We've been asked for a robot that gives vaccinations without a needle: an arm on a wheeled cabinet, with a jet injector at its end. The buyer is an integrator who fits out walk-in clinics for one health authority, about 20 units a year. Staff are short there, so it has to find the injection site itself, load a fresh dose and drop the used one in the clinic's bin (220 x 220 x 570 mm) with nobody touching it. The patient stands or sits at one edge. It must put a level nozzle on an upper arm 1.0 to 1.4 m above the floor, 300 mm out from that edge, pressing with less than 10 N. The arm should carry 1.5 kg at the nozzle for later add-ons.

Some things are fixed. The dose is a bought 0.5 mL capsule, 48 mm long and 9 mm thick, with a 12 mm ridge at the rear and a 4.8 mm bore; it needs at least 18 MPa to the end of the shot. The integrator's touchscreen mounts on VESA 75, and their other tools use the ISO 9409-1-50-4-M6 flange. Supply is 230 V, 1000 W at most. It has to roll through an 800 mm door, weigh under 100 kg, not tip with the arm stretched out, and hold 15 doses. Spills on top mustn't get inside.

Safety comes first: no single fault in the electronics may fire it into the air, and anyone caught by the arm must be able to swing it away, even in a power cut. This is a premium product, so cost comes after that. We build the arm ourselves, because we have to repair every joint. We're a small machining and printing shop with two fitters, and there's no money for moulds or casting patterns.

**Design reasoning**

**What the shot and the patient ask for**

The capsule's bore has an area of 18.1 mm², so 18 MPa means 326 N on the plunger, right to the end of a 28.5 mm stroke (18.1 x 28.5 = 516 mm³, the 0.5 mL dose). That force stays inside the injector. The arm only feels the light contact with the skin, its own weight and the 1.5 kg. So the arm is sized by reach and gravity, and the head by the shot.

A spring could drive the plunger, but it would sit loaded beside a patient and need a motor to cock it. An electric drive would have to deliver 326 N x 28.5 mm = 9.3 J in about a tenth of a second, or 93 W, from the far end of the arm. Air keeps the heavy part in the cabinet and can be made dead by venting. At 6 bar a 25 mm piston gives only 295 N. I take 32 mm, which gives 483 N. The return spring takes 47 N at the start and 110 N at the end, which leaves 24 to 20.6 MPa before seal friction.

**Where the arm stands, and how many joints**

The top is 880 mm high and the shoulder axis 188 mm above it. The links measure 280 mm from shoulder to elbow (276 along, 50 across) and 339 mm from elbow to wrist (331 along, 75 across). A level nozzle lies 118 mm below the wrist pivot and 208 mm ahead of it. At 1.4 m the wrist is 450 mm above the shoulder, so the nozzle gets √(620² − 450²) + 208 = 634 mm from the base axis. I set that axis 121 mm off the cabinet's middle, toward the patient. That gives 437 mm beyond the edge. A central base would leave 316 mm, and would take the room of the waste chute behind it.

Six axes would place the pod. I spend a seventh on a roll in the upper arm, which lets the elbow swing aside while the nozzle stays on the skin. Its gear, output bearing, motor and brake alone weigh 0.8 kg.

**Three joint sizes, one build**

Every joint has a frameless motor, a 100:1 strain wave gear, a crossed roller output bearing, a spring-applied brake and two encoders, stacked round a hollow shaft. Housings and shafts are turned, which suits this shop. Weight loads below are for the stretched arm with 1.5 kg, and for A3 with the elbow bent out sideways; link masses are estimates.

| Axes | Weight load | Rated / peak | Brake at the output |
|---|---|---|---|
| A1, A2 | 49 N m at A2 | 50 / 107 N m | 130 N m |
| A3, A4 | about 28 N m at A3 | 30 / 70 N m | 62 N m |
| A5 to A7 | about 6 N m at A6 | 9 / 24 N m | 32 N m |

A2 needs 16 N m more to reach 90°/s in 0.3 s, so 65 N m against a peak of 107. The screws that hold the gear cup carry 148, 86 and 49 N m by friction, above both the peak and the brake's slip in each size. The output bearings' moment ratings still have to be checked with the supplier.

**Cores that carry, shells that don't**

Hollow cast links would be stiffest for their weight, but need patterns. I mill each link as a core in 7075: a beam with a foot or ring across it, ramped through its cranks. In the upper arm the section is about 62 x 17 mm where the beam thins, so the 107 N m peak gives 10 MPa (W = 17 x 62²/6 = 10,900 mm³). Even tripled at a hole, that is far below the 160 MPa or so that 7075-T6 bears in fatigue. Strength is plentiful; stiffness is the price. I estimate 0.055 mm of sideways give at the nozzle per newton.

Over the cores go 2 mm shells of printed PA12 in two halves. They carry nothing but the pull of the line outside, so they can follow the space that the neighbouring links sweep.

**Getting wires and air past seven joints**

A tube with a 6.5 mm bore runs through each joint. It takes two power cores and a signal lead, but not a 6 mm air hose as well. A3, A5 and A7 have slip rings. Under A1 a hanging loop spreads the twist, and in the pitch joints the loose wires twist. The hose and the lidar's 1.4 mm coax run outside, through three closed eyes of 9 mm bore. They slide freely in these; a 0.5 kg weight on a loop in the cabinet takes back the slack, and a collar clipped on beyond the last eye keeps enough line free for the pod.

A7's slip ring stands 13 mm proud of the ISO flange. The force sensor has a bore for it, but a tool without one wouldn't seat. For such tools there is a turned aluminium ring, 32 mm thick: 13 for the slip ring, 12.5 for its leads to turn out through a slot, and 6.5 for the tool's spigot. The tool's screws and pin go right through the ring, so they have to be 32 mm longer. Until it is needed, two screws hold it to the cabinet's floor.

**Holding a capsule, and refusing to fire**

Three flat bronze jaws close in front of the capsule's ridge. Their faces are square to the shot, so it can't cam them open. Slanted pins in a sliding sleeve work them: a spring of 9 to 13 N shuts them, and a 10 mm air piston opens them with 47 N. For loading, the barrel points down and pushes over a capsule in the tray. For disposal it hangs over the chute, and a sprung sleeve pushes the capsule out.

One switch closes only when all three jaws are shut. Another closes when skin pushes the capsule back, at about 7 N. Both are in series with the firing valve's coil, so a failed transistor or bad firmware can't fire into the air. The shot throws the capsule forward, so a relay bridges the skin switch until the coil drops. If that relay stuck, only the jaws' switch and the firing command would be left. So before each shot, with the nozzle still in the air, the pod's board reads across the skin switch: if current passes, the switch or its relay is stuck, and the arming valve vents. A force sensor on the ISO flange reads the contact.

A lidar in the pod maps the patient's arm, and four depth cameras in a ring round the base look out to all four sides.

**The cabinet as counterweight**

The frame is welded from 40 mm aluminium tube, with routed 6 mm ABS panels. Its floor is an 8 mm steel plate, 624 mm square and 24 kg, which is ballast as well as mounting plate. Doubling its thickness would add another 24 kg and take the robot over the 100 kg limit.

A swivelled castor touches the floor 270 mm from the middle at worst. At least 65 kg of cabinet holds 65 x 9.81 x 0.27 = 172 N m against the arm's 49 about A2. About the castors' line it is less, because A2 stands inside that line.

A partition keeps the electrics apart from the bin and compressor. The dose trays are closed basins. A printed collar, bedded in silicone, closes the top round the arm's foot, and cables pass it in raised pipes. Water could run down past the top panel's six screws, so their heads are set in silicone too.

A 48 V battery keeps logic and brakes alive without mains. Unless a service key selects another axis, the release button frees only A1: it bears no weight, so the arm swings away without sinking.

**Building and servicing**

The fitters weld the frame, fit the floor and electrics, then add the top and screen. Joints are built and tested aside. The arm goes on from the pedestal outward, each harness length plugged in before its shells close. The injector follows, then the camera ring, the line and the remaining panels. Harness lengths have plugs and screw terminals, so a joint comes out without soldering. With the pod's shells off, three screws free the muzzle for cleaning.

**Check against the brief**

- Level nozzle 300 mm out: met by link geometry, with 437 mm at 1.4 m and 629 mm at 1.0 m.
- 1.5 kg at the nozzle: to be tested. On estimated masses A2 holds 49 of its rated 50 N m and A3 about 28 of 30, and the output bearings are still to be checked. Any heavier pod uses that up, so the parts must be weighed before release; above its rating, A2 needs a larger gear.
- 18 MPa to the end: 20.6 MPa before seal friction, if all 6 bar reach the piston. 18 MPa takes (326 + 110) / 804 = 0.54 MPa, or 5.4 bar, so the loss in hose and valves has to be worked out, then tested.
- Contact under 10 N: about 7 N expected; to be tested. A sideways push as large would move the nozzle about 0.4 mm.
- 800 mm door: met, 704 mm wide with castors turned out and the stop button counted; 765 mm long over the screen.
- Under 100 kg: estimated at 79 to 86 kg; to be weighed.
- No tipping when stretched out: met untouched, 172 against 49 N m, but missed under a push. That leaves at least 123 N m, or about 80 N of push at 1.5 m height, so staff should park the arm before moving the cabinet. IEC 60601-1 asks for a quarter of the weight, 0.25 x 79 x 9.81 = 194 N, so someone leaning on it could tip it.
- 15 doses: met, two nests of ten.
- Clinic's bin: met; it stands 71 mm under the chute and leaves by a side door of 400 x 660 mm.
- VESA 75: met, four M4 screws 75 mm apart. ISO flange: met, four M6 on a 50 mm circle and a 31.5 mm recess; tools without a bore go on the spacer ring, whose 0.22 kg comes off what they may weigh.
- 230 V, 1000 W: not shown yet; 620 W of motors and about 200 W for the rest draw some 910 W if the supply is 90% efficient. When several joints speed up at once, the motors' 15 A fuse would let the draw reach about 1,020 W, so the motion controller limits all motors together to 14 A: (14 x 48 + 200) / 0.9 = 969 W. This slows some moves, and leaves only 3% on an estimated load and efficiency. The peaks are to be tested, and the limit lowered if they pass 1000 W.
- Spills: the chute is open, but drains into the bin; the other openings are closed off, and the top panel's six screws are sealed. To be tested.
- No firing into the air: met in the circuit for a single fault once the nozzle has left the tray; to be tested, above all with the bridging relay stuck. While loading, the capsule can close both switches, so a failed transistor could fire into the nest: the arming valve must vent before the jaws shut, and stay vented until the skin switch reads open in the air, as the bridging relay could latch in the tray. This isn't in the design yet.
- Swinging the arm away without mains: the battery can free A1; the push needed through its 100:1 gear is to be tested, and so is whether anyone caught can reach the button at the patient's edge.
- Finding the site, loading and dropping doses: to be tested.
- Repair: joints come apart for gear, bearings, brake and boards, but the motor's encoder ring is bonded on, and has to be broken loose to free the brake and the rear bearing. Stator and rotor are bonded in, so a burnt motor may also cost a housing and a shaft. This stays open: an adhesive that heat loosens has to be found and tried.
- Cost: not costed.
- 20 a year with two fitters: not shown; that is 140 joints, so the first robot's hours must be counted. No made part needs a mould or pattern.

One limit stays with the outside line: the controller must keep the line drawn by all joints together under 700 mm, so they can't all use their full range at once.

**One lean away from falling**

These changes aren't yet in the model that follows, and hold up its release:
- Fold-out feet, latched down until the arm is parked, with the arm dead until they are down. Their reach and weight have to be worked out; patients could trip on them.
- Air off while loading, from before the jaws shut until the skin switch reads open in the air.

design.py (build123d, millimetres) builds the pieces and their assembly, and ends with product, the parts list, where each made piece names the folder of its shop programs. Its other words: bodies: what moves as one, the first standing still; joins: how the copies of a body hold; joints: a tree, each at 0 in the pose drawn; after: joints that move first; holds_by: the pair that keeps a setting, or hand, or load; stops: copies that meet at the end of a range; couples: gears, screws, belts and cables; followers: pushed along until they touch; springs: their two ends; cables: drawn only; order: each copy with the way it comes from, and how far; show: about six seconds of the product at work; pushed: stays until it is moved on; yearly: how many are made in a year; spec: the ratings, loads, sizes and flows of such a product; drives: what moves each axis; tools: tool points with their payload; unit: two parts of one bought reducer or screw. Part 1 of 5:

FILE: design.py
"""A seven-axis arm on a wheeled cabinet that gives vaccinations with a needle-free jet injector."""
import math
from functools import cache
from types import SimpleNamespace as Sizes

from build123d import *


# ---------------------------------------------------------------- Axes
CABINET, TOP = 636, 880  # side, and height of the top
BASE_X, SHOULDER = -121, 188  # A1 from the cabinet's middle; A2 above the top
UPPER_ARM, ELBOW_OFFSET = 276, 50  # A2 to A4, along and across A3
FOREARM, FOREARM_OFFSET = 331, 75  # A4 to A6, along and across A5
WRIST_OFFSET, WRIST_DROP = 71, 67  # A6 to A7, and down to the tool neck's end
POSE = (-16, -28, 0, 87.5, 0, 115.5, -21)  # counted from upper arm upright, forearm and tool hanging
RANGES = ((-360, 360), (-120, 120), (-360, 360), (-11, 225), (-360, 360), (-97, 180), (-360, 360))
A1_FACE, A3_FACE, A5_FACE, A7_FACE = -70, 177, 167, -58  # output faces of the rolls: from A2, A2, A6 and A6
A2_FACE, A4_FACE, A6_FACE = 33, 30, 27  # output faces of the pitches, beside the arm's middle plane

# Each link's frame has x forward, y toward the side covers and z along the link.
BASE = Pos(BASE_X, 0, TOP)
LINK1 = BASE * Pos(0, 0, SHOULDER) * Rot(0, 0, 180 + POSE[0])
LINK2 = LINK1 * Rot(0, POSE[1], 0)
LINK3 = LINK2 * Rot(0, 0, POSE[2])
LINK4 = LINK3 * Pos(ELBOW_OFFSET, 0, UPPER_ARM) * Rot(0, -POSE[3], 0)
LINK5 = LINK4 * Pos(FOREARM_OFFSET, 0, -FOREARM) * Rot(0, 0, -POSE[4])
LINK6 = LINK5 * Rot(0, POSE[5], 0)
TOOL = LINK6 * Pos(WRIST_OFFSET, 0, -WRIST_DROP) * Rot(0, 0, -POSE[6])

# ---------------------------------------------------------------- Skin
WALL, SEAM = 2, 0.5  # printed shells; the gap on each side of a turning seam
FAR = 200  # beyond every shell
SHOULDER_R, UPPER_R, FOREARM_R, WRIST_R = 45, 39.5, 39, 35
A3_SEAM, CAPSULE_END, BAND_START, ELBOW_ROOM = 137, 72, -126, -50
WRIST_TOP, WRIST_RIM, WRIST_BACK = 34, -34, -68
# Rows: x, z, heading, half width | far side, widest line, near side (y) | fullness of the far and the near half
SHOULDER_ROWS = [
    (0, -104, 0, SHOULDER_R, -SHOULDER_R, 0, SHOULDER_R, 2, 2),
    (0, -97, 0, SHOULDER_R, -SHOULDER_R, 0, SHOULDER_R, 2, 2),
    (0, -70, 0, SHOULDER_R, -62, -9, 45, 3.2, 2.3),
    (0, -45, 0, SHOULDER_R, -75, -22, 48, 3.6, 3.2),
    (0, -18, 0, SHOULDER_R, -80, -28, 52, 5.2, 5),
    (0, 0, 0, SHOULDER_R, -80, -28, 52, 5.2, 5)]
UPPER_ARM_ROWS = [
    (0, 0, 0, 45.5, A2_FACE + SEAM, 40, 65, 4, 3.6),
    (0, 52, 0, 45.5, A2_FACE + SEAM, 40, 65, 4, 3.6),
    (0, 68, 0, 45.5, 32, 39, 65, 3, 3.6),
    (0, 90, 0, 45.5, 2, 30, 63, 2, 3.3),
    (0, 110, 0, 45, -18, 22, 58, 2, 3),
    (0, 124, 0, 42, -18, 15, 49, 2, 2.4),
    (0, 132, 0, 35, -15, 10, 39, 2, 2.2),
    (0, 136, 0, 27, -10, 8, 29, 2, 2)]
ELBOW_ROWS = [
    (0, A3_SEAM + SEAM, 0, UPPER_R, -UPPER_R, 0, UPPER_R, 2, 2),
    (0, 148, 0, UPPER_R, -UPPER_R, 0, UPPER_R, 2, 2),
    (0, 178, 0, UPPER_R, -51, -6, UPPER_R, 3, 2.1),
    (0, 200, 0, UPPER_R, -59, -12, UPPER_R, 3.3, 2.3),
    (2, 224, 12, 40, -68, -18, 41, 3.4, 2.7),
    (10, 246, 28, 41, -75, -24, 44, 3.8, 3.4),
    (28, 262, 44, 41, -77, -28, 48, 5, 4.5),
    (ELBOW_OFFSET, UPPER_ARM, 56, 40, -77, -28, 50, 5.5, 6)]
FOREARM_ROOT_ROWS = [
    (0, 0, 135, 38.5, A4_FACE + SEAM, 36, 59, 4, 3.8),
    (30, -30, 135, 38.5, A4_FACE + SEAM, 36, 59, 4, 3.8),
    (45, -45, 137, 38.5, 8, 29, 58, 2.3, 3.6),
    (59, -59, 145, 39.5, -24, 17, 56, 2.1, 3.5),
    (71, -74, 158, 41.5, -36, 8, 53, 2.1, 3.2),
    (FOREARM_OFFSET, -94, 173, 38, -37.5, 3, 50, 2, 2.8),
    (FOREARM_OFFSET, -110, 180, 37.5, -37.5, 1, 46, 2, 2.6),
    (FOREARM_OFFSET, BAND_START, 180, 37.5, -37.5, 0, 37.5, 2, 2)]
FOREARM_ROWS = [  # the hollow lets the wrist fold back
    (0, 0, 0, 33.5, -65, -50, -36, 4, 5.4),
    (0, 60, 0, 34.5, -66, -51, -36, 4, 4.6),
    (0, 82, 0, 34.5, -66, -51, -36, 4, 4),
    (0, 100, 0, 35, -66, -45, -29, 4, 3),
    (0, 112, 0, 36, -64, -33, -13, 3.6, 2.3),
    (0, 122, 0, 37.5, -61, -20, 12, 3.1, 2.1),
    (0, 134, 0, FOREARM_R, -55, -10, 32, 2.7, 2),
    (0, 150, 0, FOREARM_R, -45, -2, FOREARM_R, 2.3, 2),
    (0, A5_FACE, 0, FOREARM_R, -FOREARM_R, 0, FOREARM_R, 2, 2)]
WRIST_ROWS = [
    (0, 0, 90, 34, A6_FACE + SEAM, 32, 51, 4, 3),
    (20, 0, 90, 34, A6_FACE + SEAM, 32, 51, 4, 3),
    (38, 0, 90, 32.5, A6_FACE + SEAM, 32, 50, 4, 3.2),
    (54, 0, 90, 32, 12, 26, 47, 3.4, 3.2),
    (68, 1, 90, 29, 5, 21, 42, 2.5, 3),
    (80, 3, 90, 23, 5, 18, 33.3, 2, 3.3)]
NOZZLE_Z, NOSE_X = -51, 122  # the injector's axis below the tool neck; the pod's front
POD_ROWS = [
    (-43, -40, 90, 40.5, -38, 0, 38, 2.3, 2.3),
    (-10, -44, 90, 41, -39, 0, 39, 2.4, 2.4),
    (30, -47, 90, 39, -38, 0, 38, 2.4, 2.4),
    (70, -50, 90, 33.5, -34, 0, 34, 2.3, 2.3),
    (100, NOZZLE_Z, 90, 24, -24, 0, 24, 2.1, 2.1),
    (115, NOZZLE_Z, 90, 17, -17, 0, 17, 2, 2),
    (NOSE_X, NOZZLE_Z, 90, 13, -13, 0, 13, 2, 2)]
RIM_TRIM, RIM_TRIM_AT = 56, (3, 8)  # diameter and (x, z) of the arc that leaves a land where the neck's opening runs out on the pod's flanks
HOOD_R, HOOD_LONG, HOOD_DROP, HOOD_WALL, HOOD_TILT = 31.5, 30, 42, 1.5, 6
LIDAR_FACE = Plane((71, 0, -2.5), x_dir=(0, 1, 0), z_dir=(1, 0, -math.tan(math.radians(HOOD_TILT))))

PIN_D, CUP_D, PILOT_D, SEAT_D, SEAT_FLOOR = 7, 9, 2.3, 6.4, 3  # shell bosses for 2.9 tapping screws
CAP_D, CAP_FLOOR, CAP_SCREWS = 41, 47, ((-9, 15.5), (9, -15.5))
HOSE_D, COAX_D, EYE_BORE, EYE_D, EYE_LONG = 6, 1.4, 9, 12.6, 6  # the line outside is a twin of air hose and the lidar's coax, and slides in three eyes
TWIN, COLLAR_LONG = (HOSE_D + COAX_D) / 2, 4
EYES = {"upper arm": ((0, 69.5, 85), (0, 0, 1)), "elbow": ((-2, 35.5, 212), (0, 0, 1)), "forearm root": ((33, 64.5, -40), (1, 0, -1))}

# ---------------------------------------------------------------- Threads and fits
PITCH = {2: 0.4, 2.5: 0.45, 3: 0.5, 4: 0.7, 5: 0.8, 6: 1, 8: 1.25, 12: 1.75}
CLEAR = {2: 2.2, 2.5: 2.9, 3: 3.4, 4: 4.5, 5: 5.5, 6: 6.6, 8: 9}
TAP_RUNOUT, SUNK_HEAD = 4, 2.24  # pitches drilled past a thread; head of a countersunk screw in diameters
SLIP, PRESS, DRIVE_FIT, GLUE, LEAD_IN = 0.03, 0.02, 0.04, 0.06, 0.4  # on the diameter; chamfer of every spigot and bore
# Beside a round dowel or a spigot, the second locator is a diamond pin, which only clocks. It is bonded with retaining compound, its lands across the line to the first
DIAMOND_PLAY, DIAMOND_LAND, DIAMOND_FLANK = 0.02, 1 / 6, 35  # its head is so much under its shank; the lands' width in diameters; the flanks' angle to the line through the lands
PIN_SEATS = (-PRESS, SLIP)  # the holes for a pressed dowel and for a bonded diamond pin
SCREW_LENGTHS, GRIP = (8, 10, 12, 16, 20, 25, 30, 35), 1.4  # stock lengths; least thread in diameters. Machine screws in arm and pod are set with threadlocker.

# ---------------------------------------------------------------- Joints: three sizes of one build
# Depths count back from the output face: crossed roller bearing, strain wave gear, motor, brake, encoders, driver.
RATIO = 100
INNER_RING, CUP_WALL, TUBE_FLANGE, TUBE_FRONT = 10, 0.5, 2.5, 6
SPIGOT_D, SPIGOT_LONG, RING_BORE, DOWEL_D = 16, 2, 9.5, 3
TUBE_D, TUBE_BORE, SHAFT_BORE = 9, 6.5, 10
GEAR_SEAT, JOURNAL, ROTOR_SEAT, ENCODER_SEAT = 14, 15, 17, 13
BEARING_D, BEARING_WIDE, SEAL_D, SEAL_WIDE = 24, 5, 21, 3  # 6802, with C3 clearance for its tight seats
REAR_SEAT, FRONT_SEAT = BEARING_D - 0.008, BEARING_D + 0.01  # K6 and H6
SHIM, END_FLOAT = 0.7, 0.03  # each bearing takes the gear's thrust one way against a shoulder; the shim is picked to leave this float
STEADY_D, STEADY_LONG = 11, 6  # a plain bush, shut in the rotor shaft's tail, steadies the cable tube and keeps grease from brake and encoders
STEADY_PRESS, STEADY_PLAY = 0.08, 0.06  # pressing closes the bush's bore by the whole interference, and leaves this play
SKIRT, RIM_LONG, FRONT_WALL, WINDING = 6, 16, 10, 3
FLANGE_THICK, FLANGE_SPIGOT, BRAKE_THICK, BRAKE_PCD, ENCODER_D = 4, 2, 12, 32, 23
BRAKE_PILOT, HEAD_PILOT = (24, 1.5), (26, 3)  # diameter and length of the spigots that centre the brake on the rear flange, and the read head on the brake
# Behind the brake's back: the shaft's shoulder and end, and the tube's. Each magnet ring stops on its shoulder, 4 from the other.
MOTOR_RING, OUTPUT_RING, MAGNET_WIDE, TUBE_SEAT, RING_HUB, SET_SCREW = (-2.5, -0.5), (0.5, 5.5), 2, 8, 16, 2
PILLAR_LONG, BOARD_THICK, BOARD_HOLE, GROMMET_BORE, GROMMET_RIM = 20, 1.6, 9, 5.5, 11
# The rolls A3, A5 and A7 have a capsule slip ring in the pilot bore on their output. A thin tube round its leads, gripped by the board's grommet, holds its rotor still.
SLIP_RING_LONG, SLIP_STUB, TORQUE_TUBE = 26, 8, (6, 5.2)
# The harness's two plugs: the socket's width, height and length, the plug's nose in it and its grip outside, and the mouth's place on a driver board, facing +x
PLUGS = {"Power": Sizes(wide=10, high=5.2, long=9, nose=6, grip=9, mouth=(-1.5, -12)), "Signal": Sizes(wide=7, high=3.4, long=4.2, nose=2.6, grip=2, mouth=(12, 10.5))}
POLE_PITCH, POLE_BACK, POLE_HOLE, PLUG_WALL = 5, 13.1, 1.9, 0.6  # the XT30's legs go through the board, so far behind its mouth
# The next length of harness leaves a board by a screw terminal and a small socket, both facing its middle: its ferrules and plug pass the cable tube.
TERMINAL = Sizes(wide=7, high=9.2, long=7.6, mouth=13.5, pins=18, pitch=3.5, hole=1.2, entry=4)
ONWARD, ONWARD_MOUTH = Sizes(wide=5.8, high=2.9, long=4.3, nose=3, grip=2), (-14, -0.9)
MOTOR_LEAD, BRAKE_LEAD, ENCODER_LEAD, LEAD_HOLE = 240, 207, 273, 6


def joint_size(**sizes):
    j = Sizes(**sizes)
    j.motor_front = j.gear_rear + FRONT_WALL
    j.rear = j.motor_front + WINDING + j.stack + WINDING + FLANGE_SPIGOT
    j.brake_back = j.rear + FLANGE_THICK + BRAKE_THICK
    j.board = j.rear + FLANGE_THICK + PILLAR_LONG
    j.body_d, j.rim_d, j.link_pcd, j.plug_r = j.od + 5, j.od + 12, j.od + 6.5, j.brake / 2 + 3.5
    j.head_seat = j.gear_rear + 6.5 - j.ring_screw
    j.flex_seat = INNER_RING + j.boss_thick
    j.ring_holes = bolt_circle(j.ring_pcd, j.ring_count, 180 / j.ring_count)
    j.link_holes = bolt_circle(j.link_pcd, j.link_count, 180 / j.link_count)
    j.out_holes, j.dowel = bolt_circle(j.out_pcd, 6, 30), (-j.dowel_r, 0)
    j.flex_holes, j.clock_pin = bolt_circle(j.flex_pcd, j.flex_count), polar(j.link_pcd / 2, j.clock)
    j.pillars, j.brake_holes = bolt_circle(j.od - 7, 3, 60), bolt_circle(BRAKE_PCD, 3, 60)
    return j


def polar(r, angle):
    return r * math.cos(math.radians(angle)), r * math.sin(math.radians(angle))


def bolt_circle(pcd, count, first=0, centre=(0, 0)):
    return [(centre[0] + x, centre[1] + y) for x, y in (polar(pcd / 2, first + 360 * k / count) for k in range(count))]


def corners(x, y):
    return [(x, y), (-x, y), (-x, -y), (x, -y)]


# The gear's faces are those of the stock cup-type component sets of size 20, 17 and 14: circular spline (gear_d, ring_pcd), cup boss (boss, cup_bore, flex_pcd),
# and the largest clamp that they allow, with its rounded edge. The cup's screws, class 12.9, hold 148, 86 and 49 N m by friction: more than the gear's peak and the brake's slip.
LARGE = joint_size(name="Large", gear=20, od=72, hub=50, cup=51, gear_front=26.5, gear_rear=34, ring_screw=35, ring_count=12, link_count=8, clock=0,
                   gear_d=70, ring_pcd=62, boss=32, boss_thick=3, cup_bore=16, clamp=34, clamp_round=1.4,
                   out_screw=5, out_pcd=39, dowel_r=19.5, flex_screw=5, flex_count=8, flex_pcd=24, stator=60, rotor=36, stack=16, brake=56,
                   watts=150, amps=7, holds=1.3, rated=50, peak=107, speed=90, grams=(305, 135, 120, 30, 100, 250, 95, 175))
MEDIUM = joint_size(name="Medium", gear=17, od=62, hub=42, cup=43, gear_front=25.5, gear_rear=32, ring_screw=35, ring_count=12, link_count=6, clock=60,
                    gear_d=60, ring_pcd=54, boss=27.2, boss_thick=3, cup_bore=10, clamp=29, clamp_round=1.2,
                    out_screw=4, out_pcd=33, dowel_r=16.5, flex_screw=5, flex_count=6, flex_pcd=19, stator=50, rotor=30, stack=12, brake=48,
                    watts=100, amps=5, holds=0.62, rated=30, peak=70, speed=120, grams=(240, 95, 80, 23, 55, 140, 45, 130))
SMALL = joint_size(name="Small", gear=14, od=53, hub=32, cup=36, gear_front=22, gear_rear=28, ring_screw=30, ring_count=6, link_count=4, clock=202.5,
                   gear_d=50, ring_pcd=44, boss=23, boss_thick=2.4, cup_bore=11, clamp=24.5, clamp_round=1.2,
                   out_screw=3, out_pcd=25, dowel_r=13, flex_screw=4, flex_count=6, flex_pcd=17, stator=38, rotor=24, stack=8, brake=38,
                   watts=40, amps=2.5, holds=0.32, rated=9, peak=24, speed=180, grams=(150, 60, 50, 14, 28, 55, 12, 68))
SMALL.rim_holes = bolt_circle(SMALL.link_pcd, 8)  # the small housing mounts in steps of 45 degrees
MEDIUM.rim_holes, LARGE.rim_holes = MEDIUM.link_holes, LARGE.link_holes
BAND_D, SIGHT_D, SIGHT_ANGLE = 65.4, 4, -15  # the sight hole in the tool neck's side
CABLE_HOLE, BUSH_BORE, BUSH_RIM, BUSH_SEAT = 16, 13.6, 18.4, 20  # cable bushes in cores, partition and rail
# ISO 9409-1-50-4-M6 tool flange
FLANGE_D, FLANGE_PCD, FLANGE_RECESS, FLANGE_WEB, FLANGE_PIN = 63, 50, 31.5, 5.5, 6
FLANGE_PROUD, NECK_LONG = 6, WRIST_DROP + A7_FACE  # the pilot stands free of the neck, and 6.5 of the recess above the screws' heads
FLANGE_LONG = NECK_LONG + FLANGE_PROUD
FLANGE_HOLES, FLANGE_DOWEL = bolt_circle(FLANGE_PCD, 4, 45), (-FLANGE_PCD / 2, 0)

# Each joint's frames have z out of the output face. On the fixed side x points to the harness that arrives, on the output side to the one that leaves.
A1_FIXED = Plane((0, 0, SHOULDER + A1_FACE), (1, 0, 0), (0, 0, 1))
A1_OUT = Plane((0, 0, A1_FACE), (0, -1, 0), (0, 0, 1))
A2_FIXED = Plane((0, A2_FACE, 0), (0, 0, -1), (0, 1, 0))
A2_OUT = Plane((0, A2_FACE, 0), (0, 0, 1), (0, 1, 0))
A3_FIXED = Plane((0, 0, A3_FACE), (0, 1, 0), (0, 0, 1))
A3_OUT = Plane((0, 0, A3_FACE), (0, -1, 0), (0, 0, 1))
A4_FIXED = Plane((ELBOW_OFFSET, A4_FACE, UPPER_ARM), (-1, 0, -1), (0, 1, 0))
A4_OUT = Plane((0, A4_FACE, 0), (1, 0, -1), (0, 1, 0))
A5_FIXED = Plane((FOREARM_OFFSET, 0, A5_FACE - FOREARM), (0, 1, 0), (0, 0, -1))
A5_OUT = Plane((0, 0, A5_FACE), (0, -1, 0), (0, 0, -1))
A6_FIXED = Plane((0, A6_FACE, 0), (0, 0, 1), (0, 1, 0))
A6_OUT = Plane((0, A6_FACE, 0), (1, 0, 0), (0, 1, 0))
A7_FIXED = Plane((WRIST_OFFSET, 0, A7_FACE), (-1, 1, 0), (0, 0, -1))
A7_OUT = Plane((0, 0, NECK_LONG), (-1, 0, 0), (0, 0, -1))
A7_SCREWS = bolt_circle(SMALL.link_pcd, 4)

# ---------------------------------------------------------------- Link cores: a beam along the link and a foot or ring across it
# plate: the beam from y, to y; slab: foot or ring from z, to z; half: half the width where the two meet
# inner, outer: the corners (z, y) of the beam's two faces, which ramp from one level to the next and are blended there, so that no crank has a neck or a notch
# screws: (x, z) of those that hold the shells; seat: the y on which the cover's bosses stand
# groove: the harness's, from (x, z), to (x, z), with its floor's y; sunk: the depth of the cable bush's seat
CORE_CORNER, RAMP_RADIUS, EDGING, WINDOW_WIDE, BOSS_SOCKET, CUP_WELL = 4.5, 12, 0.7, 9, 8, 10


def core_size(plate, inner=(), outer=(), window=(), groove=(), sunk=0, **sizes):
    near, far = sorted(plate, key=abs)
    return Sizes(plate=plate, inner=inner or ((0, near),), outer=outer or ((0, far),), window=window, groove=groove, sunk=sunk, **sizes)


SHOULDER_CORE = core_size(plate=(A2_FACE - LARGE.rear - 18, A2_FACE - LARGE.rear), slab=(A1_FACE, A1_FACE + 16), foot=26, half=33, outer=((-68, -48), (-52, -53)),
                          screws=((-22, -43), (22, -43)), seat=-40, window=((-3, -47.5), (3, -47.5)))
UPPER_ARM_CORE = core_size(plate=(A2_FACE, A2_FACE + 22), slab=(A3_FACE - MEDIUM.rear - 18, A3_FACE - MEDIUM.rear), half=31, hub=32, outer=((78, 55), (113, 45)),
                           screws=((-17, 57), (17, 57)), seat=46, window=((0, 79), (0, 87)))
ELBOW_CORE = core_size(plate=(A4_FACE - MEDIUM.rear - 18, A4_FACE - MEDIUM.rear), slab=(A3_FACE, A3_FACE + 20), foot=25, half=25, inner=((219, -19), (234, -32)), outer=((179, -41), (204, -50)),
                       screws=((-14, 212), (-1, 257)), seat=-38, window=((0, 210), (0, 217)))
FOREARM_ROOT_CORE = core_size(plate=(A4_FACE, A4_FACE + 21), slab=(A5_FACE - FOREARM + SMALL.rear, A5_FACE - FOREARM + SMALL.rear + 22), half=23, hub=29,
                              outer=((-108, 38), (-45, 51)), screws=((49, -28), (28, -49)), seat=40, window=((55, -58), (59, -62)), groove=((0, 0), (55, -58), 46), sunk=5)
FOREARM_CORE = core_size(plate=(-61.5, -39.5), slab=(A5_FACE - 15, A5_FACE), foot=17, half=18, waist=24, boss=A6_FACE - SMALL.rear, inner=((99, -39.5), (122, -16)),
                         outer=((36, -57.5), (48, -61.5), (102, -61.5), (161, -27)), screws=((-13, 143), (13, 143)), seat=-22, tail_screw=(14, 30), tail_deep=9, pin_deep=7,
                         window=((0, 129), (0, 135)), groove=((0, SMALL.od / 2), (0, 112), -56), flare=(18, -54))
FOREARM_BACK, FOREARM_WELLS = FOREARM_CORE.outer[0][1], -34  # the faces behind A6, and under the shell's two screws
WRIST_CORE = core_size(plate=(A6_FACE, A6_FACE + 11), slab=(A7_FACE + SMALL.rear, A7_FACE + SMALL.rear + 18), hub=24, end=63, screws=CAP_SCREWS)

# ---------------------------------------------------------------- Pod and injector, along the nozzle's axis from A7
INJECTOR = TOOL * Pos(0, 0, NOZZLE_Z) * Rot(0, 90, 0)
SENSOR_THICK, SENSOR_SPIGOT, SENSOR_SEAT, SENSOR_HOLES, SENSOR_PINS = 19, 5, 9, corners(10, 23.5), ((0, 24), (0, -24))
CHASSIS_TOP, CHASSIS_THICK = -FLANGE_PROUD - SENSOR_THICK, 6
SENSOR_BORE, LEAD_WAY, LEAD_WAY_ANGLE = 18, (10, 4), 228  # the harness comes down the sensor's bore, and leaves under it in a groove of the chassis
BLOCK, TIE_HOLES, BORE, CYLINDER_D, SOCKET = 40, corners(15.5, 15.5), 32, 38, 2
REAR_BLOCK, FRONT_BLOCK, HANGER_Y = (-46, -34), (24, 38), 8
REAR_HANGER, FRONT_HANGER = -41.5, 31
CYLINDER_ENDS = (REAR_BLOCK[1] - SOCKET, FRONT_BLOCK[0] + SOCKET)
GROOVE_D, GROOVE_WIDE, GROOVE_DEEP, PORT_D, VENT_Z = 35, 2, 1.15, 3, 21
KEEL, KEEL_WIDE, KEEL_HOLE, SHELL_PEG, PEG_HOLE = 28.5, 22, (25.5, 31), 4, 7  # the pod's shells are screwed to the keel, and pegged to the rear block
DOSE_STROKE, OVERTRAVEL = 28.5, 1  # 0.5 mL in the capsule's bore; a capsule can be pushed this far past the jaws, before its plunger meets the rod
STROKE, PISTON_LONG, PISTON_GROOVE = DOSE_STROKE + OVERTRAVEL, 12, (28.5, 2.65)
# The barrel slips into the front block on a pilot, and a thin nut inside the return spring draws it onto its shoulder; threadlocker holds the nut.
BARREL_PILOT, BARREL_NUT = 13, (18, 6)  # the nut's flats and height
BARREL_REAR = CYLINDER_ENDS[1] - BARREL_NUT[1] - 0.5
PISTON_FACE, PISTON_NOSE = CYLINDER_ENDS[0] + PISTON_LONG, BARREL_REAR - STROKE
PISTON_MAGNET, MAGNET_GLUE, HOME_SENSOR_Z = (15, 3), 0.25, -24  # the Hall sensor lies ahead of the magnet, whose field there turns round as the piston leaves home
CAPSULE_REAR, CAPSULE_TIP, CAPSULE_D, CAPSULE_BORE, RIDGE_D, RIDGE_LONG = 89, 137, 9, 4.8, 12, 2.5
PLUNGER_Z, PLUNGER_LONG, PLUNGER_GROOVE = 92.5, 10, (3.2, 1.3)
ROD_D, ROD_THREAD, ROD_TIP = 4.5, 8, PLUNGER_Z - OVERTRAVEL
BARREL_D, BARREL_THREAD, BARREL_BORE, BARREL_FLOOR, BARREL_END = 18, 12, RIDGE_D + 0.2, 41, 121
BUSH_D, BUSH_LONG, ROD_PLAY = 7, 10, 0.1
# Three flat jaws in the barrel's collar close in front of the ridge. Their faces are square to the shot, which can't cam them open, and bear it at 15 MPa.
JAW_WIDE, JAW_THICK, JAW_IN, JAW_OUT, JAW_PLAY, JAW_ANGLES = 7, 4, CAPSULE_D / 2 + 0.1, 16.5, 0.06, (60, 180, 300)
JAW_TIP = 4  # the hollow face ends in two flats, so far from the axis, so that the open jaws clear the ridge
JAW_Z, JAW_FLOAT = CAPSULE_REAR + RIDGE_LONG, 0.15  # the jaws' end play between barrel and muzzle
COLLAR_D, COLLAR, MUZZLE_D, MUZZLE_THICK, MUZZLE_LIP, MUZZLE_HOLES = 38, (JAW_Z - 3, JAW_Z + JAW_THICK), 20, 4, 1.5, bolt_circle(29, 3)
MOUTH = 2  # the muzzle's funnel
# Slanted pins in the lock sleeve work the jaws both ways: a spring shuts them, and a small air piston in the front block's horn opens them with 47 N.
CAM_ANGLE, CAM_R, CAM_LONG, CAM_SLOT, CAM_ROOM, LOCK_TRAVEL = 20, 12.5, 24, (4, 13, 20), (6, 13.2), 6
JAW_TRAVEL, CAM_HOLE = LOCK_TRAVEL * math.tan(math.radians(CAM_ANGLE)), DOWEL_D + 0.3
SPOT_D, SPOT_DEEP = 4.5, 0.4  # a spot face, so far behind the pin's end, starts the drill square in each jaw
SLEEVE_D, SLEEVE_FLANGE_D, SLEEVE_FLANGE, SPRING_ROOM, SPRING_FLOOR = 21, 47, (70, COLLAR[0] - LOCK_TRAVEL), 23, 72
HORN_X, HORN_END, LOCK_AT, LOCK_BORE, LOCK_FLOOR, LOCK_PORT = 11, 68, (18.5, 2), 10, 50, 52.5
LOCK_RING_Z, LOCK_GROOVE, LOCK_TUBE_D, ELBOW_HIGH, ELBOW_BARB = 57, (7, 2.5), 3, 8, 6
LOCK_SEAL_WIDE, LOCK_SEAL_LIP, LOCK_SEAL_FLARE = 2.1, 0.4, 0.2  # pneumatic lip seal 7 x 10 x 2.1: once the air is off, it lets the spring push the piston home
SWITCH, SWITCH_X, SWITCH_HOLES, BUTTON_X, BUTTON_D, BUTTON_TRAVEL = (13, 5.5, 6.5), 16, ((13, 64), (19.5, 64)), 12, 2, 1
TRIGGER_LONG, TRIGGER_TRAVEL, TRIGGER_PIN, TRIGGER_PIN_Z, TRIGGER_NECK = 38, 6.5, 2, 84, 9.2
# Skin on the nozzle pushes capsule and trigger sleeve back with 7 N, and a finger on the sleeve, through slots in barrel and lock sleeve, closes a second switch behind the lock's.
SKIN_SHIFT, FINGER_Z, FINGER_ROOT, FINGER_LONG, FINGER_SLOTS = -18.5, 53.5, 2.6, 18, (2.2, 3.5)
SKIN_HOLES = [(x, z + SKIN_SHIFT) for x, z in SWITCH_HOLES]
SWITCH_Y = -(KEEL_WIDE + SWITCH[1]) / 2
FINGER_ANGLE = math.degrees(math.atan2(SWITCH_Y, BUTTON_X))
KEY_D, KEY_Z, KEY_ROOT, KEY_TIP, KEY_PLAY, KEYWAY_DEEP = 2, 35.5, 4.5, 8.5, 0.04, 4  # a pin in the barrel's pilot and a keyway in the front block keep the finger in line with its switch
VALVE, VALVE_HOLES, VALVE_SEAT, HOSE_X = (28, 22, 20), ((10, 0), (-10, 0)), 0.75, -56
LIDAR_D, LIDAR_THICK, LIDAR_WINDOW, LIDAR_SCREWS, LIDAR_JACK = 58, 26, 54, ((-9, -20), (9, -20)), (0, -20)
LIDAR_BACK = HOOD_WALL + 0.5 + LIDAR_THICK
LIDAR_SEAT = LIDAR_FACE.offset(-LIDAR_BACK)
UPSTAND_X, UPSTAND_TOP, UPSTAND_SINK, JACK_D, JACK_HOLE, JACK_LONG = 35.5, -14.5, 5.5, 5, 5.5, 7  # the chassis carries the lidar, clear of the shells
POD_BOARD, POD_BOARD_X, POD_SPACER, POD_TAIL_SCREW, POD_VENT = (84, 26), (REAR_HANGER + FRONT_HANGER) / 2, 3, (-68, -25), (88, -70)
POD_SOCKETS, POD_MOUTH = {"sensor": 19, "valves": -35, "switch": 24}, 11.5
POD_PLUGS = {"Power": (-22.5 - POD_BOARD_X, 3.5), "Signal": (-36 - POD_BOARD_X, POD_MOUTH)}
SPRINGS = {"return": dict(wire=2.2, outer=29, active_coils=5, free_length=72, fitted_length=CYLINDER_ENDS[1] - PISTON_FACE, shot_peened=True),  # peened, as it works its whole stroke at every shot
           "lock": dict(wire=1.2, outer=22, active_coils=3, free_length=30, fitted_length=COLLAR[0] - SPRING_FLOOR),
           "trigger": dict(wire=0.7, outer=10.5, active_coils=5, free_length=23.5, fitted_length=CAPSULE_REAR - TRIGGER_LONG - BARREL_FLOOR)}

# ---------------------------------------------------------------- Cabinet
PANEL, TUBE, TUBE_WALL, CASTOR_HIGH, FLOOR_THICK = 6, 40, 4, 100, 8
FRAME = CABINET - 2 * PANEL
FLOOR_CORNER, FLOOR_CHAMFER = 2, 0.5  # a hand can reach the floor plate's lower edge and the mouths of its threads
POST_AT, RAIL_LONG = (FRAME - TUBE) / 2, FRAME - 2 * TUBE
FLOOR_TOP, FRAME_TOP = CASTOR_HIGH + FLOOR_THICK, TOP - PANEL
SCREW_INSET, DECK_SCREW, RAIL_CABLE = 67, 106, 212
RIVET_NUT, LOOSE_HOLE, KEY_HOLE = (9, 14, 8), 8, 9  # M6: body, length, thread; room for the welded frame's scatter and the panels' growth; for a screw and its key
RAIL_SCREW = CABINET / 2 - SCREW_INSET
POST_SCREWS = (SCREW_INSET - PANEL, FRAME_TOP - FLOOR_TOP - SCREW_INSET + PANEL)
DECK_HOLES = corners(DECK_SCREW, POST_AT) + corners(POST_AT, DECK_SCREW)
TOP_SCREWS = corners(DECK_SCREW, POST_AT) + [(POST_AT, 0), (-POST_AT, 0)]
PANEL_HOLES = [(side * x, FLOOR_THICK + z) for side in (1, -1) for x, z in
               ((RAIL_SCREW, TUBE / 2), (POST_AT, POST_SCREWS[0]), (POST_AT, POST_SCREWS[1]), (RAIL_SCREW, FRAME_TOP - FLOOR_TOP - TUBE / 2))]
BEARER_Y, ARM_PLATE, ARM_PLATE_THICK, ARM_PLATE_SCREW = 98, (176, 236), 10, 65
PEDESTAL_D, PEDESTAL_FLANGE, PEDESTAL_BOLTS, HARNESS_HOLE = 126, 10, bolt_circle(110, 4), 86  # four M6 on a 110 circle
PEDESTAL_PINS, PEDESTAL_PIN = bolt_circle(110, 2, 135), 6
PEDESTAL_HIGH = PANEL + SHOULDER + A1_FACE - LARGE.rear
HARNESS_D, HARNESS_X, CLAMP_SCREW, CLAMP_WALL = 5.4, 38, (49, 33), 1.2  # under the arm plate a clamp takes the harness's weight
TRAY, TRAY_AT, TRAY_DEEP, CHUTE_D, CHUTE_X, LINER, LIP = (214, 108), (103, 177), 53, 146, 112, 2, 6
DOSE_PITCH, NEST_HIGH, NEST_WALL = 36, 16, 0.8  # leaves room for the pod's nose
DOSE_HOLES = [(column * DOSE_PITCH, row * DOSE_PITCH / 2) for column in range(-2, 3) for row in (-1, 1)]
RING_R, RING_HIGH, RING_WALL, FACET, WINDOW, WINDOW_Z = 87, 86, 2.5, 76, (74, 17), 64
RING_SCREWS, RING_CABLES, HOSE_ANGLE = (polar(74, 60), polar(74, 195)), bolt_circle(144, 2, 45), 310
(HOSE_EXIT, RING_HOSE), HOSE_HOLE = bolt_circle(112, 2, HOSE_ANGLE), polar(72, HOSE_ANGLE)  # both halves of the ring are alike, and the hose uses one
CAMERA_SEAT, CAMERA_SCREWS = 68, ((-20, WINDOW_Z - 13), (20, WINDOW_Z - 13))
# Under the camera ring a collar, bedded in silicone, closes the top round the pedestal; cables pass it in stand pipes
DRIP_R, DRIP_THICK, DRIP_BOSS, STAND_PIPE, STAND_PIPES = 80.5, 3.5, 5, (CABLE_HOLE - 0.4, 12, 16), (*RING_CABLES, HOSE_HOLE)  # the pipes' outside, bore and height
SCREEN_Y, SCREEN_WIDE, SCREEN_LEAN, SCREEN_LONG, SCREEN_FOOT = -231, 165, 21, 246, (-413, -39)
SCREEN_BACK = [(-384, -50, 6), (-346, 15, 22), (-318, 0), (-265, 0), (-291, 42, 90), (-274, 170, 46)]  # (x, z) over the top's edge
RAIL_STUDS = (RAIL_CABLE - 40, RAIL_CABLE + 40)  # screws from under the rail hold the screen
SCREEN_SCREWS = [(-POST_AT, -y) for y in RAIL_STUDS]
BEZEL, DISPLAY, DISPLAY_BODY, BEZEL_THICK, DISPLAY_THICK = (159, 240), (131, 206), (146, 230), 2, 10
LENS_AT, LENS_D = (0, 109.5), 5  # the identity camera, in the border above the display
VESA_HOLES = corners(37.5, 37.5)  # VESA 75
SCREEN_FACE = Plane((SCREEN_FOOT[0], SCREEN_Y, SCREEN_FOOT[1]), (0, -1, 0), (-1, 0, math.tan(math.radians(SCREEN_LEAN)))).shift_origin(
    (SCREEN_FOOT[0] + polar(SCREEN_LONG / 2, 90 - SCREEN_LEAN)[0], SCREEN_Y, SCREEN_FOOT[1] + polar(SCREEN_LONG / 2, 90 - SCREEN_LEAN)[1]))
# A steel partition on a sill parts the electrics from the bay with bin and compressor, which has a door
SILL_X, PARTITION_THICK, PARTITION_FLANGE, PARTITION_RADIUS = 5, 1, 34, 1
PARTITION_Z, PARTITION_WIDE = (FLOOR_TOP + TUBE, FRAME_TOP - ARM_PLATE_THICK - TUBE), FRAME - 2
PARTITION_BUSHES = {"leads": (150, 360), "hose": (-165, 760)}  # (y, z)
DOOR, DOOR_Y, DOOR_GAP, HINGE_AT, HINGE, LOCK_D, LOCK_INSET = (400, 660), 370, 1.5, (-240, 240), (20, 40, 3), 19, 25  # on the panel, from its lower edge
HINGE_STUDS, LOCK_FLATS, LOCK_PLAY, LOCK_DEEP, LOCK_HEAD, CAM_SQUARE = ((12, 12), (12, -12)), 16, 0.3, 8, 3, 6
# On the top, at the patient's edge, where both the patient and whoever stands at the screen see and reach them
BUTTONS = {"Stop button": (-250, 165), "Release button": (-250, 235), "Axis selector": (-208, 245)}
# On the rear panel, and on the floor plate as (length, width, height, x, y)
REAR_STOP, BUTTON_HOLE = (200, 680), 22.4
INLET_AT, FAN_AT, INLET_CUT, INLET_SCREW, FAN_HOLES = (230, 200), (100, 540), (28, 48), 20, corners(35.75, 35.75)
UNITS = {"Compressor": (210, 120, 200, 148, 195), "Arming valve": (40, 30, 60, 148, -165), "Power supply": (218, 105, 63.5, -144, -212), "Computer": (170, 120, 60, -120, -88),
         "Motion controller": (130, 90, 45, -185, 30), "Safety relay": (70, 46, 100, -70, 110), "Converter": (100, 60, 30, -200, 125),
         "Braking resistor": (130, 40, 20, -105, 215), "Backup battery": (56, 96, 75, -61, 30)}
UNIT_EAR, EARTH_AT, BIN, BIN_X = 14, (-245, 200), (220, 220, 570), 140
# The spacer ring for tools without a bore: its length, the recess for the tool's spigot, the depth of the leads' slot, and where it is kept on the floor plate
SPACER_LONG, SPACER_RECESS, SPACER_WAY, SPACER_AT = 32, 6.5, 18, (230, -160)
SPACER_SCREWS = [(SPACER_AT[0] + x, SPACER_AT[1] + y) for x, y in FLANGE_HOLES[::2]]
HOSE_LOOP, HOSE_WEIGHT = 330, (60, 16, 24)  # the lowest z of the loop that pays out 760 of line to the joints; outside, bore and width of the weight that slides on it
A1_LOOP = (470, 30)  # depth and width of the loop in which the harness twists under A1
UNIT_HOLES = {name: [(x + side * (length + UNIT_EAR) / 2, y) for side in (1, -1)] for name, (length, _, _, x, y) in UNITS.items()}


# ---------------------------------------------------------------- Modelling helpers
def side_plane(y):
    """The plane at y, drawn in (x, z); it faces -y."""
    return Plane.XZ.offset(-y)


def rod(d, start, end):
    start, end = Vector(start), Vector(end)
    return Solid.make_cylinder(d / 2, (end - start).length, Plane(start, z_dir=end - start))


def rounded(points):
    """A face from corners (x, y) or (x, y, radius)."""
    with BuildSketch(mode=Mode.PRIVATE) as sketch:
        with BuildLine():
            Polyline([p[:2] for p in points], close=True)
        make_face()
        for x, y, radius in (p for p in points if len(p) == 3):
            fillet(sketch.vertices().sort_by_distance((x, y, 0))[0], radius)
    face = sketch.face()
    return face if face.normal_at().Z > 0 else -face


def spun(profile):
    """A half section (radius, z), turned about z."""
    return Solid.revolve(Plane.XZ * rounded(profile), 360, Axis.Z)


def chamfered(profile):
    """Corners (radius, z) or (radius, z, chamfer), with each chamfer written out."""
    points = []
    for before, corner, after in zip([profile[-1], *profile], profile, [*profile[1:], profile[0]]):
        for other in (before, after) if len(corner) == 3 else (None,):
            part = corner[2] / math.dist(corner[:2], other[:2]) if other else 0
            points.append(tuple(c + (o - c) * part for c, o in zip(corner[:2], other or corner)))
    return points


def turned(profile):
    """Revolves a half section with chamfers about z."""
    revolve(Plane.XZ * rounded(chamfered(profile)), Axis.Z)


def belt(circles):
    """The face inside a belt that runs anticlockwise round circles (x, y, radius); a negative radius is hollow, 0 a corner."""
    runs = []
    for a, b in zip(circles, [*circles[1:], circles[0]]):
        way = math.atan2(b[1] - a[1], b[0] - a[0]) - math.asin(max(-1, min(1, (b[2] - a[2]) / math.dist(a[:2], b[:2]))))
        runs.append([Vector(c[0] + c[2] * math.sin(way), c[1] - c[2] * math.cos(way)) for c in (a, b)] + [Vector(math.cos(way), math.sin(way))])
    edges = []
    for (_, arrive, heading), (leave, end, _) in zip([runs[-1], *runs], runs):
        if (leave - arrive).length > 1e-4:
            edges.append(Edge.make_tangent_arc(arrive, heading, leave))
        if (end - leave).length > 1e-4:
            edges.append(Edge.make_line(leave, end))
    return Face(Wire(edges))


def disc(d, x=0, y=0):
    return Face(Wire.make_circle(d / 2, Plane((x, y, 0))))


def oblong(a, b, width):
    return belt([(*a, width / 2), (*b, width / 2)])


def box_face(length, width, radius=0, x=0, y=0):
    return rounded([(x + u, y + v, radius) if radius else (x + u, y + v) for u, v in corners(length / 2, width / 2)])


def level(z):
    return Plane.XY.offset(z)


def cut(plane, faces, depth):
    """Sinks faces, drawn on the plane, into the part; a negative depth goes along the plane's normal."""
    extrude([plane * face for face in faces], depth, dir=-plane.z_dir, mode=Mode.SUBTRACT)


def drill(plane, points, d, depth):
    cut(plane, [disc(d, *p) for p in points], depth)


def tap(plane, points, size, depth):
    """Blind threads, with the tap drill running on."""
    drill(plane, points, size, depth)
    drill(plane, points, size - PITCH[size], depth + math.copysign(TAP_RUNOUT * PITCH[size], depth))


def sink(plane, points, d, wide):
    """90 degree countersinks or lead-ins, from wide at the plane to d."""
    add([plane * Pos(*p, -(wide - d) / 2) * Solid.make_cone(d / 2, wide / 2, (wide - d) / 2) for p in points], mode=Mode.SUBTRACT)


def half_section(row, side):
    """One flank of a skin's section, from its far side to its near side."""
    x, z, heading, half, far, mid, near, n_far, n_near = row
    across = Vector(math.cos(math.radians(heading)), 0, -math.sin(math.radians(heading))) * side
    points = []
    for k in range(17):
        c, s = polar(1, -90 + 180 * k / 16)
        n, deep = (n_far, mid - far) if s < 0 else (n_near, near - mid)
        full = (abs(c) ** n + abs(s) ** n) ** (-1 / n)
        points.append(Vector(x, mid + deep * full * s, z) + across * half * full * c)
    way = across * half * math.pi / 16
    return Edge.make_spline(points, [way, -way], parameters=list(range(17)), scale=False)


def even(rows, count=26):
    """Rows at even steps, on curves that pass through the given ones and never overshoot them."""
    steps = [math.hypot(math.dist(a[:2], b[:2]), max(abs(b[i] - a[i]) for i in (3, 4, 6)) / 2) for a, b in zip(rows, rows[1:])]
    rates = [[(v - u) / h for u, v in zip(a, b)] for a, b, h in zip(rows, rows[1:], steps)]
    slopes = [rates[0], *([2 * p * q / (p + q) if p * q > 0 else 0 for p, q in zip(a, b)] for a, b in zip(rates, rates[1:])), rates[-1]]
    out = []
    for i in range(count):
        s, k = i * sum(steps) / (count - 1), 0
        while k < len(steps) - 1 and s > steps[k]:
            s, k = s - steps[k], k + 1
        t, h = s / steps[k], steps[k]
        out.append([(1 + 2 * t) * (1 - t) ** 2 * a + t * (1 - t) ** 2 * h * p + t * t * (3 - 2 * t) * b + t * t * (t - 1) * h * q
                    for a, b, p, q in zip(rows[k], rows[k + 1], slopes[k], slopes[k + 1])])
    return out


def sculpt(rows, wall=0, barrel=None):
    """A smooth solid through the rows, or the room inside its wall. barrel: the row (0 or -1) that is turned round y to close that end."""
    outer, laid = even(rows), []
    for k, row in enumerate(outer):
        a, b = outer[max(k - 1, 0)], outer[min(k + 1, len(outer) - 1)]
        thick = [wall * min(math.hypot(1, (b[i] - a[i]) / math.dist(a[:2], b[:2])), 2.6) for i in (3, 4, 6)]
        laid.append([*row[:3], row[3] - thick[0], row[4] + thick[1], row[5], row[6] - thick[2], *row[7:]])
    loft = Solid.make_loft([Wire([half_section(row, 1), half_section(row, -1)]) for row in laid])
    if barrel is None:
        return loft
    pivot = Vector(laid[barrel][0], 0, laid[barrel][1])
    lid = min(loft.faces().filter_by(GeomType.PLANE), key=lambda f: f.distance_to(pivot))
    dome = Face.revolve(half_section(laid[barrel], 1 if barrel == 0 else -1), 180, Axis(pivot, (0, 1, 0)))
    return Solid(Shell([*(f for f in loft.faces() if not f.is_same(lid)), dome])).fix()


def scoop(x, z, face, flat, reach, rise, wall):
    """What the next link's side cover sweeps, round the pitch axis at x, z."""
    low = face - SEAM - wall
    flank = Edge.make_tangent_arc((flat, low, 0), (1, 0, 0), (reach, low + rise, 0))
    rest = Wire.make_polygon([(reach, low + rise), (reach, low + 40), (0, low + 40), (0, low), (flat, low)], close=False)
    return Pos(x, 0, z) * Solid.revolve(Face(Wire([flank, *rest.edges()])), 360, Axis.Y)


# ---------------------------------------------------------------- The skin of each link, and with a wall the room inside it
@cache
def shoulder_skin(wall=0):
    collar = spun([(0, -92), (41 - wall, -92), (39 - wall, -69, 10), (28 - wall, -56), (0, -56)])  # round A1's output bearing
    return sculpt(SHOULDER_ROWS, wall, -1) - (scoop(0, 0, A2_FACE, 62, 96, 13, wall) - collar)


@cache
def upper_arm_skin(wall=0):
    r, end = UPPER_R - wall, CAPSULE_END + wall
    return sculpt(UPPER_ARM_ROWS, wall, 0) + spun([(0, end), (r, end, 14 - wall), (r, A3_SEAM + wall), (0, A3_SEAM + wall)])


@cache
def elbow_skin(wall=0):
    return sculpt(ELBOW_ROWS, wall, -1) - scoop(ELBOW_OFFSET, UPPER_ARM, A4_FACE, 80, 118, 12, wall)


@cache
def forearm_root_skin(wall=0):
    floor, ceiling = A4_FACE + wall, ELBOW_ROOM - wall  # the far side is relieved where the elbow passes
    return sculpt(FOREARM_ROOT_ROWS, wall, 0) - Solid.extrude(Plane.YZ * rounded([(floor, 60), (-60, 60), (-60, ceiling), (floor, ceiling)]), (140, 0, 0))


@cache
def forearm_skin(wall=0):
    r, back, front = WRIST_R - wall, WRIST_BACK + wall, A6_FACE - SEAM - wall
    return sculpt(FOREARM_ROWS, wall) + Rot(-90, 0, 0) * Rot(0, 0, -90) * spun([(0, back), (r, back, 8 - wall), (r, front), (0, front)])


@cache
def wrist_skin(wall=0):
    r, top, rim = WRIST_R - wall, WRIST_TOP - wall, WRIST_RIM - wall
    return sculpt(WRIST_ROWS, wall, 0) + Pos(WRIST_OFFSET, 0, 0) * Rot(0, 0, -60) * spun([(0, rim), (r, rim), (r, top, 9 - wall), (0, top)])


@cache
def pod_skin(wall=0):
    thin = min(wall, HOOD_WALL)
    r = HOOD_R - thin
    with BuildPart(mode=Mode.PRIVATE) as hood:
        extrude(LIDAR_FACE.offset(-thin) * rounded([(-r, -HOOD_DROP, 12), (r, -HOOD_DROP, 12), (r, r, r - 0.5), (-r, r, r - 0.5)]), -(HOOD_LONG - 2 * thin))
        if not wall:
            fillet([e for f in hood.faces().filter_by(LIDAR_FACE) for e in f.edges()], 2)
    return sculpt(POD_ROWS, wall, 0) + hood.part


# ---------------------------------------------------------------- Made pieces of the joints
def housing_profile(j):
    front, rim, floor, shoulder = j.gear_front - SKIRT, j.rear - RIM_LONG, j.motor_front, BEARING_WIDE + SHIM + END_FLOAT - j.motor_front
    return [(j.gear_d / 2, -front, LEAD_IN), (j.body_d / 2, -front, LEAD_IN), (j.body_d / 2, -rim), (j.rim_d / 2, -rim, LEAD_IN), (j.rim_d / 2, -j.rear, LEAD_IN),
            (j.stator / 2, -j.rear, LEAD_IN), (j.stator / 2, -floor - WINDING), (j.stator / 2 - 1, -floor - WINDING), (j.stator / 2 - 1, -floor),
            (FRONT_SEAT / 2, -floor, LEAD_IN), (FRONT_SEAT / 2, shoulder), (SEAL_D / 2, shoulder), (SEAL_D / 2, -j.gear_rear - 1, LEAD_IN),
            (j.cup / 2 + 1, -j.gear_rear - 1), (j.cup / 2 + 1, -j.gear_rear), (j.gear_d / 2, -j.gear_rear)]


def make_housing(j):
    """Takes the gear in front and the motor behind, and bolts to the link core by its rim."""
    with BuildPart() as housing:
        turned(housing_profile(j))
        tap(level(-j.gear_rear), j.ring_holes, 3, 8)
        tap(level(-j.rear), j.rim_holes, 3, -10)
        tap(level(-j.rear), j.pillars, 2.5, -7)
        drill(level(-j.rear), [j.clock_pin], DOWEL_D - PRESS, -7)
    return housing.part

def rear_flange_profile(j):
    front, back, spigot, pilot = FLANGE_SPIGOT - j.rear, -j.rear - FLANGE_THICK, (j.stator - SLIP) / 2, (BRAKE_PILOT[0] - SLIP) / 2
    return [(REAR_SEAT / 2, front, LEAD_IN), (spigot, front, LEAD_IN), (spigot, -j.rear), ((j.od - SLIP) / 2, -j.rear), ((j.od - SLIP) / 2, back, LEAD_IN),
            (pilot, back), (pilot, back - BRAKE_PILOT[1], 0.3), (SEAL_D / 2, back - BRAKE_PILOT[1]), (SEAL_D / 2, front - BEARING_WIDE), (REAR_SEAT / 2, front - BEARING_WIDE)]


def make_rear_flange(j):
    """Holds the rear bearing and centres the brake; its rim pilots the joint in the link core."""
    with BuildPart() as flange:
        turned(rear_flange_profile(j))
        back, through = level(-j.rear - FLANGE_THICK), -FLANGE_THICK - FLANGE_SPIGOT
        drill(back, j.pillars, CLEAR[2.5], through)
        drill(back, j.brake_holes, 2.5, through)
        drill(back, [polar(j.stator / 2, MOTOR_LEAD)], LEAD_HOLE, through)
        sink(back.reverse(), [polar(j.stator / 2, -MOTOR_LEAD)], LEAD_HOLE, LEAD_HOLE + 2 * LEAD_IN)  # the motor's leads bend over this edge
    return flange.part


def shaft_profile(j):
    seat, journal, collar = (GEAR_SEAT + DRIVE_FIT) / 2, (JOURNAL + PRESS / 2) / 2, j.motor_front + WINDING
    rear, (shoulder, end) = j.rear - FLANGE_SPIGOT, (j.brake_back + z for z in MOTOR_RING)
    return [(SHAFT_BORE / 2, -j.gear_front, 0.3), (seat, -j.gear_front, LEAD_IN), (seat, -j.gear_rear), (journal, -j.gear_rear, 0.2), (journal, -j.motor_front),
            (ROTOR_SEAT / 2, -j.motor_front), (ROTOR_SEAT / 2, 2 - collar), (ROTOR_SEAT / 2 + 1, 2 - collar), (ROTOR_SEAT / 2 + 1, -collar), (ROTOR_SEAT / 2, -collar),
            (ROTOR_SEAT / 2, -rear, 0.3), (journal, -rear), (journal, -j.rear - FLANGE_THICK - 0.5, 0.2), (seat, -j.rear - FLANGE_THICK - 0.5), (seat, -shoulder, 0.2),
            (ENCODER_SEAT / 2, -shoulder), (ENCODER_SEAT / 2, -end, 0.2), (STEADY_D / 2, -end, 0.2),
            (STEADY_D / 2, STEADY_LONG - end), (SHAFT_BORE / 2, STEADY_LONG - end)]


def make_rotor_shaft(j):
    with BuildPart() as shaft:
        turned(shaft_profile(j))
    return shaft.part


def tube_profile(j):
    seat, spigot, ring_seat, (shoulder, end) = j.flex_seat, (j.cup_bore - SLIP) / 2, (TUBE_SEAT - SLIP) / 2, (j.brake_back + z for z in OUTPUT_RING)
    return [(TUBE_BORE / 2, -TUBE_FRONT, LEAD_IN), (spigot, -TUBE_FRONT, LEAD_IN), (spigot, -seat), (j.clamp / 2, -seat), (j.clamp / 2, -seat - TUBE_FLANGE, 0.3),
            (TUBE_D / 2, -seat - TUBE_FLANGE), (TUBE_D / 2, -shoulder, 0.15), (ring_seat, -shoulder), (ring_seat, -end, 0.3), (TUBE_BORE / 2, -end, 0.2)]


def make_cable_tube(j):
    """Clamps the flexspline to the output, shields the harness from the rotor, and carries the output encoder's ring."""
    with BuildPart() as tube:
        turned(tube_profile(j))
        fillet(tube.edges().filter_by(GeomType.CIRCLE).sort_by_distance((j.clamp / 2, 0, -j.flex_seat))[0], j.clamp_round)  # keeps the clamp off the flexing diaphragm
        drill(level(-j.flex_seat), j.flex_holes, CLEAR[j.flex_screw], TUBE_FLANGE)
    return tube.part


def torque_tube_ends(j):
    return 0.5 - j.board - BOARD_THICK, SPIGOT_LONG - 0.5


def make_torque_tube(j):
    return make_ring(*TORQUE_TUBE, *torque_tube_ends(j), 0)


def driver_outline(j):
    return disc(j.od - 0.5)


def pole_holes(mouth, facing):
    return bolt_circle(POLE_PITCH, 2, facing + 90, [m - b for m, b in zip(mouth, polar(POLE_BACK, facing))])


def make_driver_board(j):
    with BuildPart() as board:
        extrude(driver_outline(j), BOARD_THICK, dir=(0, 0, 1))
        drill(level(BOARD_THICK), [(0, 0)], BOARD_HOLE, BOARD_THICK)
        drill(level(BOARD_THICK), j.pillars, 2.7, BOARD_THICK)
        drill(level(BOARD_THICK), pole_holes(PLUGS["Power"].mouth, 0), POLE_HOLE, BOARD_THICK)
        drill(level(BOARD_THICK), bolt_circle(TERMINAL.pitch, 2, 90, (TERMINAL.pins, 0)), TERMINAL.hole, BOARD_THICK)
    return board.part


def sleeve_profile(front, mouth):
    """A bright sleeve, bonded over a small housing up to its rim."""
    back, seat, bore = RIM_LONG - SMALL.rear, SKIRT - SMALL.gear_front, (SMALL.body_d + GLUE) / 2
    return [(mouth / 2, front), (BAND_D / 2, front, 0.3), (BAND_D / 2, back, 0.3), (bore, back, LEAD_IN), (bore, seat), (mouth / 2, seat)]


BAND_PROFILE, NECK_PROFILE = sleeve_profile(-SEAM, 61), sleeve_profile(NECK_LONG - SEAM, FLANGE_D + 0.4)
SIGHT = Plane((*polar(BAND_D / 2, SIGHT_ANGLE), -1), z_dir=(*polar(1, SIGHT_ANGLE), 0))


def make_forearm_band():
    with BuildPart() as band:
        turned(BAND_PROFILE)
    return band.part


def make_tool_neck():
    with BuildPart() as neck:
        turned(NECK_PROFILE)
        drill(SIGHT, [(0, 0)], SIGHT_D, 3)
    return neck.part


TOOL_FLANGE_PROFILE = [(SPIGOT_D / 2, 0, LEAD_IN), ((FLANGE_D - SLIP) / 2, 0, LEAD_IN), ((FLANGE_D - SLIP) / 2, FLANGE_LONG, LEAD_IN),
                       (FLANGE_RECESS / 2, FLANGE_LONG, LEAD_IN), (FLANGE_RECESS / 2, FLANGE_WEB), (SPIGOT_D / 2, FLANGE_WEB)]


def make_tool_flange():
    with BuildPart() as flange:
        turned(TOOL_FLANGE_PROFILE)
        drill(level(FLANGE_LONG), FLANGE_HOLES, 6, FLANGE_LONG)
        drill(level(FLANGE_LONG), [FLANGE_DOWEL], FLANGE_PIN, FLANGE_LONG)
        drill(level(FLANGE_WEB), SMALL.out_holes, CLEAR[3], FLANGE_WEB)
        drill(level(FLANGE_WEB), [SMALL.dowel], DOWEL_D + PRESS, FLANGE_WEB)
    return flange.part


def make_tool_spacer():
    """Clears A7's slip ring for other tools, whose screws and pin go right through it; z = 0 lies on the tool."""
    spigot, top = (FLANGE_RECESS - SLIP) / 2, SPACER_LONG + SENSOR_SPIGOT
    with BuildPart() as spacer:
        turned([(SENSOR_BORE / 2, SPACER_RECESS), (FLANGE_RECESS / 2, SPACER_RECESS), (FLANGE_RECESS / 2, 0, LEAD_IN), (FLANGE_D / 2, 0, 0.3), (FLANGE_D / 2, SPACER_LONG, 0.3),
                (spigot, SPACER_LONG), (spigot, top, LEAD_IN), (SENSOR_BORE / 2, top, LEAD_IN)])
        drill(level(SPACER_LONG), FLANGE_HOLES, CLEAR[6], SPACER_LONG)
        drill(level(SPACER_LONG), [FLANGE_DOWEL], FLANGE_PIN + SLIP, SPACER_LONG)
        cut(level(0), [oblong((0, 0), (FLANGE_D, 0), LEAD_WAY[0])], -SPACER_WAY)
    return spacer.part


PEDESTAL_PROFILE = [(43, 0, LEAD_IN), (PEDESTAL_D / 2, 0, LEAD_IN), (PEDESTAL_D / 2, PEDESTAL_FLANGE, LEAD_IN), (47, PEDESTAL_FLANGE), (47, PEDESTAL_HIGH, 2),
                    (LARGE.od / 2, PEDESTAL_HIGH, LEAD_IN), (LARGE.od / 2, PEDESTAL_HIGH - PEDESTAL_FLANGE), (43, PEDESTAL_HIGH - PEDESTAL_FLANGE)]


def make_pedestal():
    with BuildPart() as pedestal:
        turned(PEDESTAL_PROFILE)
        drill(level(PEDESTAL_FLANGE), PEDESTAL_BOLTS, CLEAR[6], PEDESTAL_FLANGE)
        drill(level(PEDESTAL_FLANGE), PEDESTAL_PINS, PEDESTAL_PIN + PRESS, PEDESTAL_FLANGE)
        drill(level(PEDESTAL_HIGH), LARGE.link_holes, CLEAR[3], PEDESTAL_FLANGE)
        drill(level(PEDESTAL_HIGH), [LARGE.clock_pin], DOWEL_D + PRESS, PEDESTAL_FLANGE)
    return pedestal.part
